Hand-over note after the visit to the urology day clinics

The clinics want a reusable circumcision clamp for adults, in the 2.9 cm size. It crushes a narrow ring of foreskin until the vessels close, and shields the glans while the surgeon cuts above the ring with an ordinary scalpel. The clamp itself must not cut.

What they need:
- Crushed ring 29 mm in diameter, within 0.2 mm. This is the size class.
- Foreskin in a layer up to 2 mm thick must draw in freely before closing.
- At least 650 N on the ring from gloved fingers. Reckon on 0.5 N m if they twist something, or 50 N if they squeeze it. A determined hand doubles that, and nothing may take a set.
- It holds for 5 minutes with no hand on it, and closing it must not twist the skin.
- At least 8 mm clear beside the shield for the scalpel.
- The washing staff take everything apart by hand, without tools, and must reach every joint. They lose small loose pieces, so there should be none.
- Steam at 132 °C for 15 minutes after every use, for years.
- Closed, it goes into a tray pocket of 135 x 50 x 55 mm.
- No more than 320 g, because it rests on the patient.

Volume is 1,500 clamps a year. Processes and suppliers are open.

---

**What the ring asks for**

The ring needs two hard edges that meet at 29 mm with skin between them. One must be part of a shield under the skin, the other must surround it. I use a flared bell drawn up into the opening of a plate. The governing load is the hard hand: twice the normal effort, so about twice the normal force, with no lasting bend.

**Getting 650 N from two fingers**

Squeezed handles are quick, but the pivot can't come nearer the ring's axis than about 21 mm. In 135 mm of length that leaves some 93 mm of handle, a ratio of 4.4, so 50 N gives only 220 N. A catch would be needed as well.

A screw holds itself. With M7 x 1 and a PPSU nut, whose friction is 0.10 on both thread and arm, the torque per newton is 0.16 + 0.37 + 0.59 = 1.12 mm. So 0.5 N m pulls 500 / 1.12 = 446 N. A screw straight above the bell would stop there, and would stand over the surgeon's work and tend to twist the bell.

So the screw goes to the far end of a rocker arm. The fulcrum is 28.5 mm behind the bell's axis and the stud 84.5 mm, a ratio of 56 / 28.5 = 1.96. The ring gets about 875 N. A ratio of 3 would put the stud at 114 mm and make the clamp about 148 mm long, too much for the tray. As built it is 119 mm.

At 1 N m the ring sees about 1,750 N. I rate the clamp at 1,800 N, which puts 1,800 x 28.5 / 56 = 916 N on the stud and 2,716 N on the fulcrum.

**A fulcrum that washes clean**

A hinge pin would locate the arm well, but its bore traps blood, and a pin that pulls out by hand is one more small piece to lose. Instead a ridge of 1.5 mm radius under the arm rocks in an open notch of 2 mm radius in the plate. The notch's rear side is a 20 degree ramp, which leads the ridge home from about 4.5 mm behind. The nut holds the arm down.

The arm tilts 12 degrees, which lowers the bell 6.7 mm. The bell's own weight has to tip it as the nut is backed off. With a roof of 2 mm, bell and pin weigh 36.2 g, too little to lift the arm's tail. The roof is therefore 3 mm thick, which adds 3.5 g. The margin is small, and an arm that sticks needs a push. The slot for the stud is long enough for that tilt, and also lets the arm be drawn back until the fork clears the bell's cross pin.

**The crushing edge**

The bell's flare is a cone of 30 degrees a side. It releases by itself up to a friction of tan 30 = 0.58. The plate is relieved at 41 degrees under its edge, so only the edge bears on the cone. The rounded rim is 31.3 mm across, 2.3 mm more than the opening, and can't be pulled through. The cross pin lies in open grooves, so the bell can swivel and centre itself.

**Steel thin enough to rest on a patient**

At the notch the plate carries 1,800 N x 28.5 mm = 51.3 N m. The notch takes up most of the 26 mm width, so I count only the 4.5 mm of thickness under it: about 585 MPa. The arm's neck is 4.5 mm wide and about 11.6 mm deep at its bend. It sees about 510 MPa by the plain formula, and some 675 MPa at the inside of the curve.

Soft 304 yields near 200 MPa. It would need a plate of about 9 mm and a neck more than three times as wide, roughly 90 g more, which breaks the 320 g limit. So plate, stud, bell, pin and arm are stainless 420 at 45 HRC, which yields above 1,000 MPa. The plate stays at 6 mm.

The sole of the arm's tail stands 2.5 mm above the plate at the front and 4 mm at the tip. If it touched, the nut would clamp tail to plate and add nothing at the ring.

**The thumb nut**

The thumb nut is one piece of PPSU in a PTFE-lubricated grade, turned from rod with a cut knurl, and runs dry. Its 25 mm disc asks 20 N of each finger for 0.5 N m. Steel turning on steel under 916 N could gall, and a washer between the two would have to be prised off for washing. A steel nut would also depend on instrument lubricant: at a dry thread friction of 0.3 the ring would get only about 530 N.

The PPSU thread is 14.5 mm long and shears over some 250 square millimetres, so 916 N is less than 4 MPa there. The arm has a low crown under the nut, to keep the load near the middle of its foot as the arm rocks.

**Making 1,500 a year**

The plate is laser-cut from flat stock, then milled for opening, bevel and notch. That asks for one thickness and for inside curves that a cutter can follow. Bell, stud, pin and nut are turned from bar, rod or wire.

Only the arm, with its swept flanks and thin neck, earns a tool. It is investment cast with its slot; ridge, fork and pin grooves are milled, and it is then hardened.

Stud and cross pin are brazed in with nickel filler, in the same furnace run that hardens them with plate and bell. Each has 0.05 mm of play on the diameter for the filler, which closes the crevice. Crushing land and cone are ground afterwards, so furnace distortion doesn't reach the seat. All steel is polished. The PPSU is bought as rod; no finished parts are bought in.

**Order of assembly**

Stud into plate and pin into bell; braze, harden, grind, polish and passivate. Pass the bell up through the opening, bring the arm over the stud with its fork under the pin, seat the ridge, and run the nut down. Washing can mix bells and plates, and a poor seat leaves vessels open, so every land and cone is ground to one gauge. Each bell is blued in a master plate and each plate on a master bell, and the line must run unbroken. Any bell then fits any plate.

**Check against the brief**

- Ring of 29 mm within 0.2 mm: met, 29 mm, ground after hardening.
- Skin of 2 mm drawn in freely: met with the arm drawn back. The cone needs 2 / sin 30 = 4 mm of travel and then has 6.7 - 1.5 = 5.2 mm, as the ridge stands on the plate instead of in its notch. The 24.5 mm cup leaves (29 - 24.5) / 2 = 2.25 mm all round in the opening, where a 26 mm cup would leave only 1.5 mm. There is less when the lowered bell leans with the ridge seated, so the surgeon draws the arm back to let it hang upright. At full tilt that takes the ridge beyond its ramp, so it must be pushed home before closing.
- 650 N from 0.5 N m: met dry at a friction of 0.10, with 500 / (0.16 + 0.37 + 0.59) x 1.96 = 875 N. Above a friction of 0.14 it would miss 650 N, so the friction must be measured on steamed nuts.
- No set at double effort: to be tested. The bending stresses above leave margin, but nothing limits the torque. The nut reaches 1,750 N dry, within the rating. Oiled to a friction of 0.06 it would reach 1,000 / (0.16 + 0.22 + 0.35) x 1.96 = about 2,700 N and bring the arm's neck to about 1,000 MPa, which leaves no sure margin: before release the neck must grow or the torque be limited, and the clamp be tested oiled. The bell's rim is safe only if it seats all round. The nut's foot sees an estimated 55 MPa against a yield of 70, close to 70 when oiled, and more if thick tissue keeps the arm tilted. That can leave a set, which the brief forbids even on a wearing part, so foot and crown must be reshaped to bear on a larger area.
- Holds for 5 minutes: the thread locks itself, with a lead angle of 2.9 degrees against a friction angle near 7. How much force remains on tissue is to be tested.
- No twisting of the skin: met; the screw turns 84.5 mm away from the ring's axis, and its drag on the arm, 0.59 x 446 = 263 N mm, is only 5 N sideways at the ridge, which 1,300 N holds in the notch.
- No cutting by the clamp: not shown. The land's edges are drawn sharp, at 139 degrees below and 90 above; their radius must be set, then tried on tissue.
- 8 mm for the scalpel: met, 13.7 mm from cup to neck when seated and more than 10 mm with a full 2 mm layer.
- Apart by hand, every joint reachable, nothing small loose: met. It comes into four parts by hand, the smallest a loose nut 25 mm across, and the one-piece nut leaves no washer to prise off.
- Steam at 132 °C: met by the materials, as PPSU softens only near 220 °C; years of cycles on the PPSU nut and its thread, and on the brazed 420 steel, which can rust, are to be tested.
- Tray pocket: met, 119 x 42 x 47.5 mm.
- 320 g: met, 256 g.
- Shielding: the bell covers the glans from the blade, but its hollow is 22.5 mm, less than the size number suggests. Fit is to be tested, and the clinics must first say what size it has to take: 2 mm of skin allows a cup of 25 mm at most.

design.py (build123d, millimetres) builds the pieces and their assembly, and ends with product, the parts list, where each made piece names the folder of its shop programs. Its other words: bodies: what moves as one, the first standing still; joins: how the copies of a body hold; joints: a tree, each at 0 in the pose drawn; lifted: off the floor for this move; stops: copies that meet at the end of a range; followers: pushed along until they touch; order: each copy with the way it comes from, and how far; show: about six seconds of the product at work; comes_out: pulls right out; yearly: how many are made in a year; spec: the ratings, loads, sizes and flows of such a product; turn: leaves its place by turning.

FILE: design.py
"""Bell-and-plate circumcision clamp, size 2.9 cm: a thumb nut rocks an arm, which draws a flared bell into the plate's opening."""
from math import cos, radians, tan

from build123d import *


TORQUE, PULL = 1, 1800  # N m of a hand's full force on the nut, and the N at the bell that the clamp is rated for
HRC = 45  # all steel pieces
BRAZE_GAP = 0.05  # on the diameter of cross pin and stud; nickel filler seals it in the hardening furnace

# Base plate. The bell's axis is x = 0; heights are from the plate's underside.
PLATE_T = 6
HEAD_R = 21
BLEND_R = 45
ROOT_W, END_W = 27, 23
CORNER_X, END_X = 95, 98
EDGE_BREAK = 0.3
SEAT_D = 29
SEAT_Z = PLATE_T - 0.8  # the crushing edge, at the foot of the opening's land
BEVEL = 41  # relief under the crushing edge
FULCRUM_X, STUD_X = 28.5, 84.5
NOTCH_R, NOTCH_DEPTH = 2, 1.5  # section of the notch for the arm's ridge
RAMP = 20  # the notch's rear side leads the ridge home

# Stud and nut: ISO metric thread M7 x 1, self-locking, run dry
THREAD_D, PITCH = 7, 1
STUD_TOP, DOME_H = 40, 3
THREAD_Z = 10  # the thread runs on under the nut, which follows as arm and plate flex
SPIGOT_D, SPIGOT_SINK = 5.5, 6  # the plate's hole for the stud, and its countersink under the shoulder

# Bell
CUP_D, CUP_TOP, SHOULDER_R = 24.5, 26, 4  # the cup leaves 2.25 all round in the opening, for 2 mm of skin; its thick roof tips the arm open
FLARE, FLARE_R = 30, 8  # the cone is too blunt to wedge, and steeper than the plate's bevel, so only the edge bears on it
RIM_D, RIM_R = 32, 0.5  # the cone's end, before it is rounded
HOLLOW_D, ROOF_Z, ROOF_R, ROOF_ANGLE, LIP = 22.5, 23, 8, 140, 1.4
RIM_Z = SEAT_Z - (RIM_D - SEAT_D) / 2 / tan(radians(FLARE))
STEM_D, STEM_TOP = 6, 47.5
COLLAR_D, COLLAR_H = 7.5, 0.6
VENT_D, VENT_SINK, VENT_Z, VENT_TURN = 1.8, 2.4, 17.5, 7
EYE_D, PIN_L, PIN_Z = 3.5, 16, 42
PIN_D = EYE_D - BRAZE_GAP

# Rocker arm
SOLE_Z, FLANK_Z, TAIL_Z, NECK_Z, CHIN_Z, CREST_Z = 8.5, 10, 13, 22, 35.5, 47
NOSE_X, CHEEK_X, FRONT_X, TAIL_X = -4, 11, 26, 97.5
NOSE_W, WEB_W, FRONT_W, TAIL_W = 16, 4.5, 22, 18
FRONT_FLANK, TAIL_FLANK = (6, 15.5), (5, 15.5)  # y, z where the rounded flank turns hollow
TAIL_FLANK_Z = 11  # where the flank starts, at the tip
RISE_X, RISE_R, TIP_Z = 55, 50, 10  # the sole rises toward the tip, to stay clear of the plate as both flex
SADDLE_L, SADDLE_R, SADDLE_SLOPE = 14, 50, 6  # a crown under the nut, which bears near its middle as the arm rocks
SADDLE_PEAK = TAIL_Z + SADDLE_L / 2 * tan(radians(SADDLE_SLOPE))
SADDLE_Z = SADDLE_PEAK + SADDLE_R - SADDLE_R / cos(radians(SADDLE_SLOPE))
SIDE = [(FRONT_X, CHIN_Z, 11), (NOSE_X, CHIN_Z, 2), (NOSE_X, 41.5, 1), (CHEEK_X - 1, CREST_Z, 10),  # x, z, radius: arch, chin, lip, brow
        (26.5, CREST_Z, 22), (49.5, 16, 22), (70, TAIL_Z, 50),  # crest, hollow of the back, start of the flat
        (STUD_X - SADDLE_L / 2, TAIL_Z, 20), (STUD_X, SADDLE_PEAK, SADDLE_R), (STUD_X + SADDLE_L / 2, TAIL_Z, 20)]
CHEEK = [(13, 2.7), (17, WEB_W / 2)]  # x, y of the control points of the sweep from nose to web
TAIL_R, EDGE_R = 9.5, 0.6
FORK_W, FORK_X = 7.5, 5.5
GROOVE_R = 1.9  # open seats: the pin rests on their floor
GROOVE_Z = PIN_Z - PIN_D / 2 + GROOVE_R
SLOT_W, SLOT_X, SLOT_EDGE_R = 7.5, 77.5, 0.4  # long enough for the tail to swing up off the stud
TILT = 12  # degrees that the arm rocks, lowering the bell 6.7; the slot's rear end slopes as much, to lie flat along the stud
RIDGE_R, RIDGE_L = 1.5, 14  # the fulcrum under the arm
FULCRUM_Z = PLATE_T - NOTCH_DEPTH + RIDGE_R

# Thumb nut: one piece, whose foot turns on the arm's crown
DISC_D, DISC_T, DISC_BREAK = 25, 4.5, 0.5
HUB_D, HUB_H, FOOT_R = 14.5, 11, 0.5
KNURLS, KNURL_DEPTH = 80, 0.3
MOUTH_D, MOUTH_H = 9, 1  # a cone in the foot, which leads the thread onto the stud


def plate_outline():
    with BuildSketch() as outline:
        with BuildLine():
            Polyline((CORNER_X, END_W / 2), (0, ROOT_W / 2), (0, -ROOT_W / 2), (CORNER_X, -END_W / 2))
            ThreePointArc((CORNER_X, -END_W / 2), (END_X, 0), (CORNER_X, END_W / 2))
        make_face()
        Circle(HEAD_R)
        fillet(outline.vertices().filter_by_position(Axis.X, 1, HEAD_R), BLEND_R)
    return outline.sketch


def make_plate():
    with BuildPart() as plate:
        extrude(plate_outline(), PLATE_T)
        chamfer(plate.edges().filter_by(Plane.XY), EDGE_BREAK)
        Hole(SEAT_D / 2)
        with Locations((0, 0, SEAT_Z / 2)):
            Cone(SEAT_D / 2 + SEAT_Z * tan(radians(BEVEL)), SEAT_D / 2, SEAT_Z, mode=Mode.SUBTRACT)
        with Locations((STUD_X, 0, PLATE_T)):
            CounterSinkHole(SPIGOT_D / 2, SPIGOT_SINK / 2, counter_sink_angle=90)
        with BuildPart(mode=Mode.SUBTRACT) as notch:
            with Locations(Location((FULCRUM_X, 0, PLATE_T - NOTCH_DEPTH + NOTCH_R), (0, -RAMP, 0))), Locations((-NOTCH_R, 0, -NOTCH_R)):
                Box(RIDGE_L, RIDGE_L + 2 * NOTCH_R, PLATE_T, align=(Align.MIN, Align.CENTER, Align.MIN))
            fillet(notch.edges(), NOTCH_R)
    return plate.part


def stud_section():
    r, spigot = THREAD_D / 2, (SPIGOT_D - BRAZE_GAP) / 2
    with BuildSketch(Plane.XZ) as section:
        with BuildLine():
            Polyline((0, STUD_TOP), (0, 0), (spigot, 0), (spigot, PLATE_T), (r, PLATE_T), (r, STUD_TOP - DOME_H))
            TangentArc((0, STUD_TOP), (r, STUD_TOP - DOME_H), tangent=(1, 0))
        make_face()
    return section.sketch


def make_stud():
    with BuildPart() as stud:
        revolve(stud_section(), Axis.Z)
    return stud.part


def bell_section():
    cup, hollow, stem, rim = CUP_D / 2, HOLLOW_D / 2, STEM_D / 2, RIM_D / 2
    waist = (cup, RIM_Z + (rim - cup) / tan(radians(FLARE)))
    throat = (hollow, RIM_Z + (rim - LIP - hollow) / tan(radians(FLARE)))
    eave = (hollow, ROOF_Z - hollow / tan(radians(ROOF_ANGLE / 2)))
    collar = CUP_TOP + COLLAR_H
    with BuildSketch(Plane.XZ) as section:
        with BuildLine():
            FilletPolyline((0, ROOF_Z), eave, throat, (rim - LIP, RIM_Z), (rim, RIM_Z), waist, (cup, CUP_TOP), (COLLAR_D / 2, CUP_TOP),
                           radius=[ROOF_R, FLARE_R, RIM_R, RIM_R, FLARE_R, SHOULDER_R])
            Polyline((COLLAR_D / 2, CUP_TOP), (COLLAR_D / 2, collar), (stem, collar), (stem, STEM_TOP - stem))
            TangentArc((stem, STEM_TOP - stem), (0, STEM_TOP), tangent=(0, 1))
            Line((0, STEM_TOP), (0, ROOF_Z))
        make_face()
    return section.sketch


def make_bell():
    with BuildPart() as bell:
        revolve(bell_section(), Axis.Z)
        with BuildSketch(Plane.XZ), Locations((0, PIN_Z)):
            Circle(EYE_D / 2)
        extrude(amount=STEM_D, both=True, mode=Mode.SUBTRACT)
        with Locations(Plane.XZ.rotated((0, 0, VENT_TURN)).offset(CUP_D / 2)), Locations((0, VENT_Z)):
            CounterSinkHole(VENT_D / 2, VENT_SINK / 2, CUP_D / 2, counter_sink_angle=90)
    return bell.part


def make_pin():
    with BuildPart() as pin:
        with BuildSketch(Plane.XZ):
            SlotOverall(PIN_L, PIN_D, rotation=90)
            split(bisect_by=Plane.YZ)
        revolve(axis=Axis.Z)
    return pin.part


def is_sharp(part, edge):
    one, other = (face.normal_at(edge @ 0.5) for face in part.faces() if edge in face.edges())
    return one.get_angle(other) > 20


def slot_end(z):
    """The x at which the slot ends, at that height."""
    return FULCRUM_X + (STUD_X + THREAD_D / 2 - FULCRUM_X) / cos(radians(TILT)) + (z - FULCRUM_Z) * tan(radians(TILT))


def slot_core():
    with BuildPart() as core:
        for z in (FULCRUM_Z, NECK_Z):
            with BuildSketch(Plane.XY.offset(z)), Locations((SLOT_X - SLOT_W / 2, 0)):
                SlotOverall(slot_end(z) - SLOT_X + SLOT_W / 2, SLOT_W, align=(Align.MIN, Align.CENTER))
        loft()
    return core.part


def arm_body():
    """The arm without its ridge, before fork and grooves are cut."""
    web, nose, top = WEB_W / 2, NOSE_W / 2, CREST_Z + 1
    with BuildPart() as body:
        # Tail: rounded flanks that sweep up into the web
        for x, half, edge_z, flank in ((FRONT_X, FRONT_W / 2, FLANK_Z, FRONT_FLANK), (END_X, TAIL_W / 2, TAIL_FLANK_Z, TAIL_FLANK)):
            with BuildSketch(Plane.YZ.offset(x)):
                with BuildLine():
                    Polyline((web, NECK_Z), (0, NECK_Z), (0, SOLE_Z), (half, SOLE_Z), (half, edge_z))
                    hollow = TangentArc((web, NECK_Z), flank, tangent=(0, -1))
                    TangentArc(flank, (half, edge_z), tangent=hollow % 1)
                make_face()
                mirror(about=Plane.YZ)
        loft()
        # Web, widening into the nose
        with BuildSketch(Plane.XY.offset(NECK_Z)):
            with BuildLine():
                Polyline((FRONT_X, web), (STUD_X, web), (STUD_X, 0), (NOSE_X, 0), (NOSE_X, nose), (CHEEK_X, nose))
                Bezier((CHEEK_X, nose), *CHEEK, (FRONT_X, web))
            make_face()
            mirror(about=Plane.XZ)
        extrude(amount=top - NECK_Z)
        # Side outline
        with BuildSketch(Plane.XZ):
            with BuildLine():
                FilletPolyline((FRONT_X, SOLE_Z), *[(x, z) for x, z, _ in SIDE], (END_X, TAIL_Z), radius=[r for *_, r in SIDE])
                Line((END_X, TAIL_Z), (END_X, TIP_Z))
                FilletPolyline((END_X, TIP_Z), (RISE_X, SOLE_Z), (FRONT_X, SOLE_Z), radius=RISE_R)
            make_face()
        extrude(amount=FRONT_W, both=True, mode=Mode.INTERSECT)
        # Round end of the tail
        with BuildSketch(), Locations((TAIL_X - TAIL_R, 0)):
            Rectangle(2 * END_X, 2 * FRONT_W, align=(Align.MAX, Align.CENTER))
            Circle(TAIL_R)
        extrude(amount=top, mode=Mode.INTERSECT)
        fillet([edge for edge in body.edges() if is_sharp(body.part, edge)], EDGE_R)
        # Slot for the stud, rounded where the nut runs over it
        add(slot_core(), mode=Mode.SUBTRACT)
        fillet(body.edges(Select.NEW).filter_by_position(Axis.Z, TAIL_Z - EDGE_R, NECK_Z), SLOT_EDGE_R)
    return body.part


def ridge_section(radius):
    with BuildSketch(Plane.XZ) as section, Locations((FULCRUM_X, FULCRUM_Z)):
        Circle(radius)
        Rectangle(2 * radius, FLANK_Z - FULCRUM_Z, align=(Align.CENTER, Align.MIN))
    return section.sketch


def make_arm():
    with BuildPart() as arm:
        add(arm_body())
        extrude(ridge_section(RIDGE_R), RIDGE_L / 2, both=True)
        with BuildSketch():
            SlotCenterPoint((0, 0), (FORK_X, 0), FORK_W)
        extrude(amount=STEM_TOP, mode=Mode.SUBTRACT)
        with BuildSketch(Plane.XZ), Locations((0, GROOVE_Z)):
            Circle(GROOVE_R)
            Rectangle(2 * GROOVE_R, CREST_Z - GROOVE_Z, align=(Align.CENTER, Align.MIN))
        extrude(amount=NOSE_W, both=True, mode=Mode.SUBTRACT)
    return arm.part


def make_nut():
    with BuildPart() as nut:
        with BuildSketch(Plane.XY.offset(HUB_H)):
            Circle(DISC_D / 2)
        extrude(amount=DISC_T)
        chamfer(nut.edges().filter_by(GeomType.CIRCLE), DISC_BREAK)
        with BuildSketch():
            Circle(HUB_D / 2)
        extrude(amount=HUB_H)
        fillet(nut.faces().sort_by(Axis.Z)[0].edges(), FOOT_R)
        with BuildSketch(Plane.XY.offset(HUB_H)), PolarLocations(DISC_D / 2, KNURLS):
            RegularPolygon(KNURL_DEPTH, 4)
        extrude(amount=DISC_T, mode=Mode.SUBTRACT)
        Hole(THREAD_D / 2)
        with Locations((0, 0, MOUTH_H / 2)):
            Cone(MOUTH_D / 2, THREAD_D / 2, MOUTH_H, mode=Mode.SUBTRACT)
    return nut.part


if __name__ == "__main__":
    assembly = Compound(children=[
        Location((0, 0, 0)) * make_plate(),  # Base plate-1
        Location((STUD_X, 0, 0)) * make_stud(),  # Stud-1
        Location((0, 0, 0)) * make_bell(),  # Bell-1
        Location((0, 0, PIN_Z), (90, 0, 0)) * make_pin(),  # Cross pin-1
        Location((0, 0, 0)) * make_arm(),  # Rocker arm-1
        Location((STUD_X, 0, SADDLE_Z)) * make_nut(),  # Thumb nut-1
    ])

product = {
    "name": "Circumcision clamp, 2.9 cm",
    "yearly": 1500,
    "pieces": {
        "Base plate": {"folder": "base_plate", "material": "stainless steel 420", "finish": "polished stainless steel"},
        "Stud": {"folder": "stud", "material": "stainless steel 420", "finish": "polished stainless steel",
                 "threads": [{"male": True, "d": THREAD_D, "pitch": PITCH, "from": [0, 0, THREAD_Z], "to": [0, 0, STUD_TOP - DOME_H]}]},
        "Bell": {"folder": "bell", "material": "stainless steel 420", "finish": "polished stainless steel"},
        "Cross pin": {"folder": "cross_pin", "material": "stainless steel 420", "finish": "polished stainless steel"},
        "Rocker arm": {"folder": "rocker_arm", "material": "stainless steel 420", "finish": "polished stainless steel"},
        "Thumb nut": {"folder": "thumb_nut", "material": "PPSU", "finish": "#b9b4a8 plastic",
                      "threads": [{"male": False, "d": THREAD_D, "pitch": PITCH, "from": [0, 0, MOUTH_H], "to": [0, 0, HUB_H + DISC_T]}]},
    },
    "bodies": {"plate": ["Base plate-1", "Stud-1"], "arm": ["Rocker arm-1"], "bell": ["Bell-1", "Cross pin-1"], "nut": ["Thumb nut-1"]},
    # Both brazed pairs are ground, polished and passivated after the furnace.
    "joins": [["Stud-1", "Base plate-1", "braze"], ["Cross pin-1", "Bell-1", "braze"]],
    "joints": [
        # At 0 the empty bell just seats; full force takes about 2 turns more, which only flex arm and plate
        {"name": "screw", "type": "screw", "on": "plate", "moves": "nut", "at": [STUD_X, 0, 0], "axis": [0, 0, 1], "pitch": PITCH,
         "range": [0, 360 * (STUD_TOP - SADDLE_Z) / PITCH], "comes_out": True, "lifted": True},
        # No pin: the ridge rocks in an open notch, and lifts out of it once the nut is backed off
        {"name": "rock", "type": "hinge", "on": "plate", "moves": "arm", "at": [FULCRUM_X, 0, FULCRUM_Z], "axis": [0, -1, 0], "range": [0, TILT]},
        {"name": "swing", "type": "hinge", "on": "arm", "moves": "bell", "at": [0, 0, PIN_Z], "axis": [0, 1, 0], "range": [0, 4]},
    ],
    "stops": [{"joint": "rock", "at": 0, "between": ["Bell-1", "Base plate-1"]}, {"joint": "rock", "at": TILT, "between": ["Rocker arm-1", "Stud-1"]}],
    "followers": [{"joint": "rock", "between": ["Rocker arm-1", "Thumb nut-1"], "toward": 1},
                  {"joint": "swing", "between": ["Bell-1", "Base plate-1"], "toward": 1}],
    "order": [
        {"group": "base", "steps": [{"put": ["Base plate-1"]}, {"put": ["Stud-1"], "from": [0, 0, 1], "travel": 10}]},
        {"group": "bell", "steps": [{"put": ["Bell-1"]}, {"put": ["Cross pin-1"], "from": [0, -1, 0], "travel": 15}]},
        {"put": ["@base"]},
        {"put": ["@bell"], "from": [0, 0, -1], "travel": 50},
        {"put": ["Rocker arm-1"], "turn": {"at": [0, 0, PIN_Z], "axis": [0, -1, 0], "angle": 30}, "path": [[1.5, 0, -2.6], [10, 0, 6], [0, 0, 40]]},
        {"put": ["Thumb nut-1"], "from": [0, 0, 1], "travel": 30},
    ],
    "spec": {"size": [END_X + HEAD_R, 2 * HEAD_R, STEM_TOP], "grams": 256,
             "work": [{"drive": "screw", "by": "finger", "out": "rock", "travel": TILT, "newtons": PULL * FULCRUM_X}],
             "loads": [{"joint": "screw", "newton_metres": TORQUE}, {"on": "Bell-1", "newtons": PULL, "way": [0, 0, -1], "at": [0, 0, CUP_TOP]}]},
    "show": [{"move": {"screw": 3600}, "seconds": 2.5}, {"move": {"screw": 0}, "seconds": 3.5}],
}
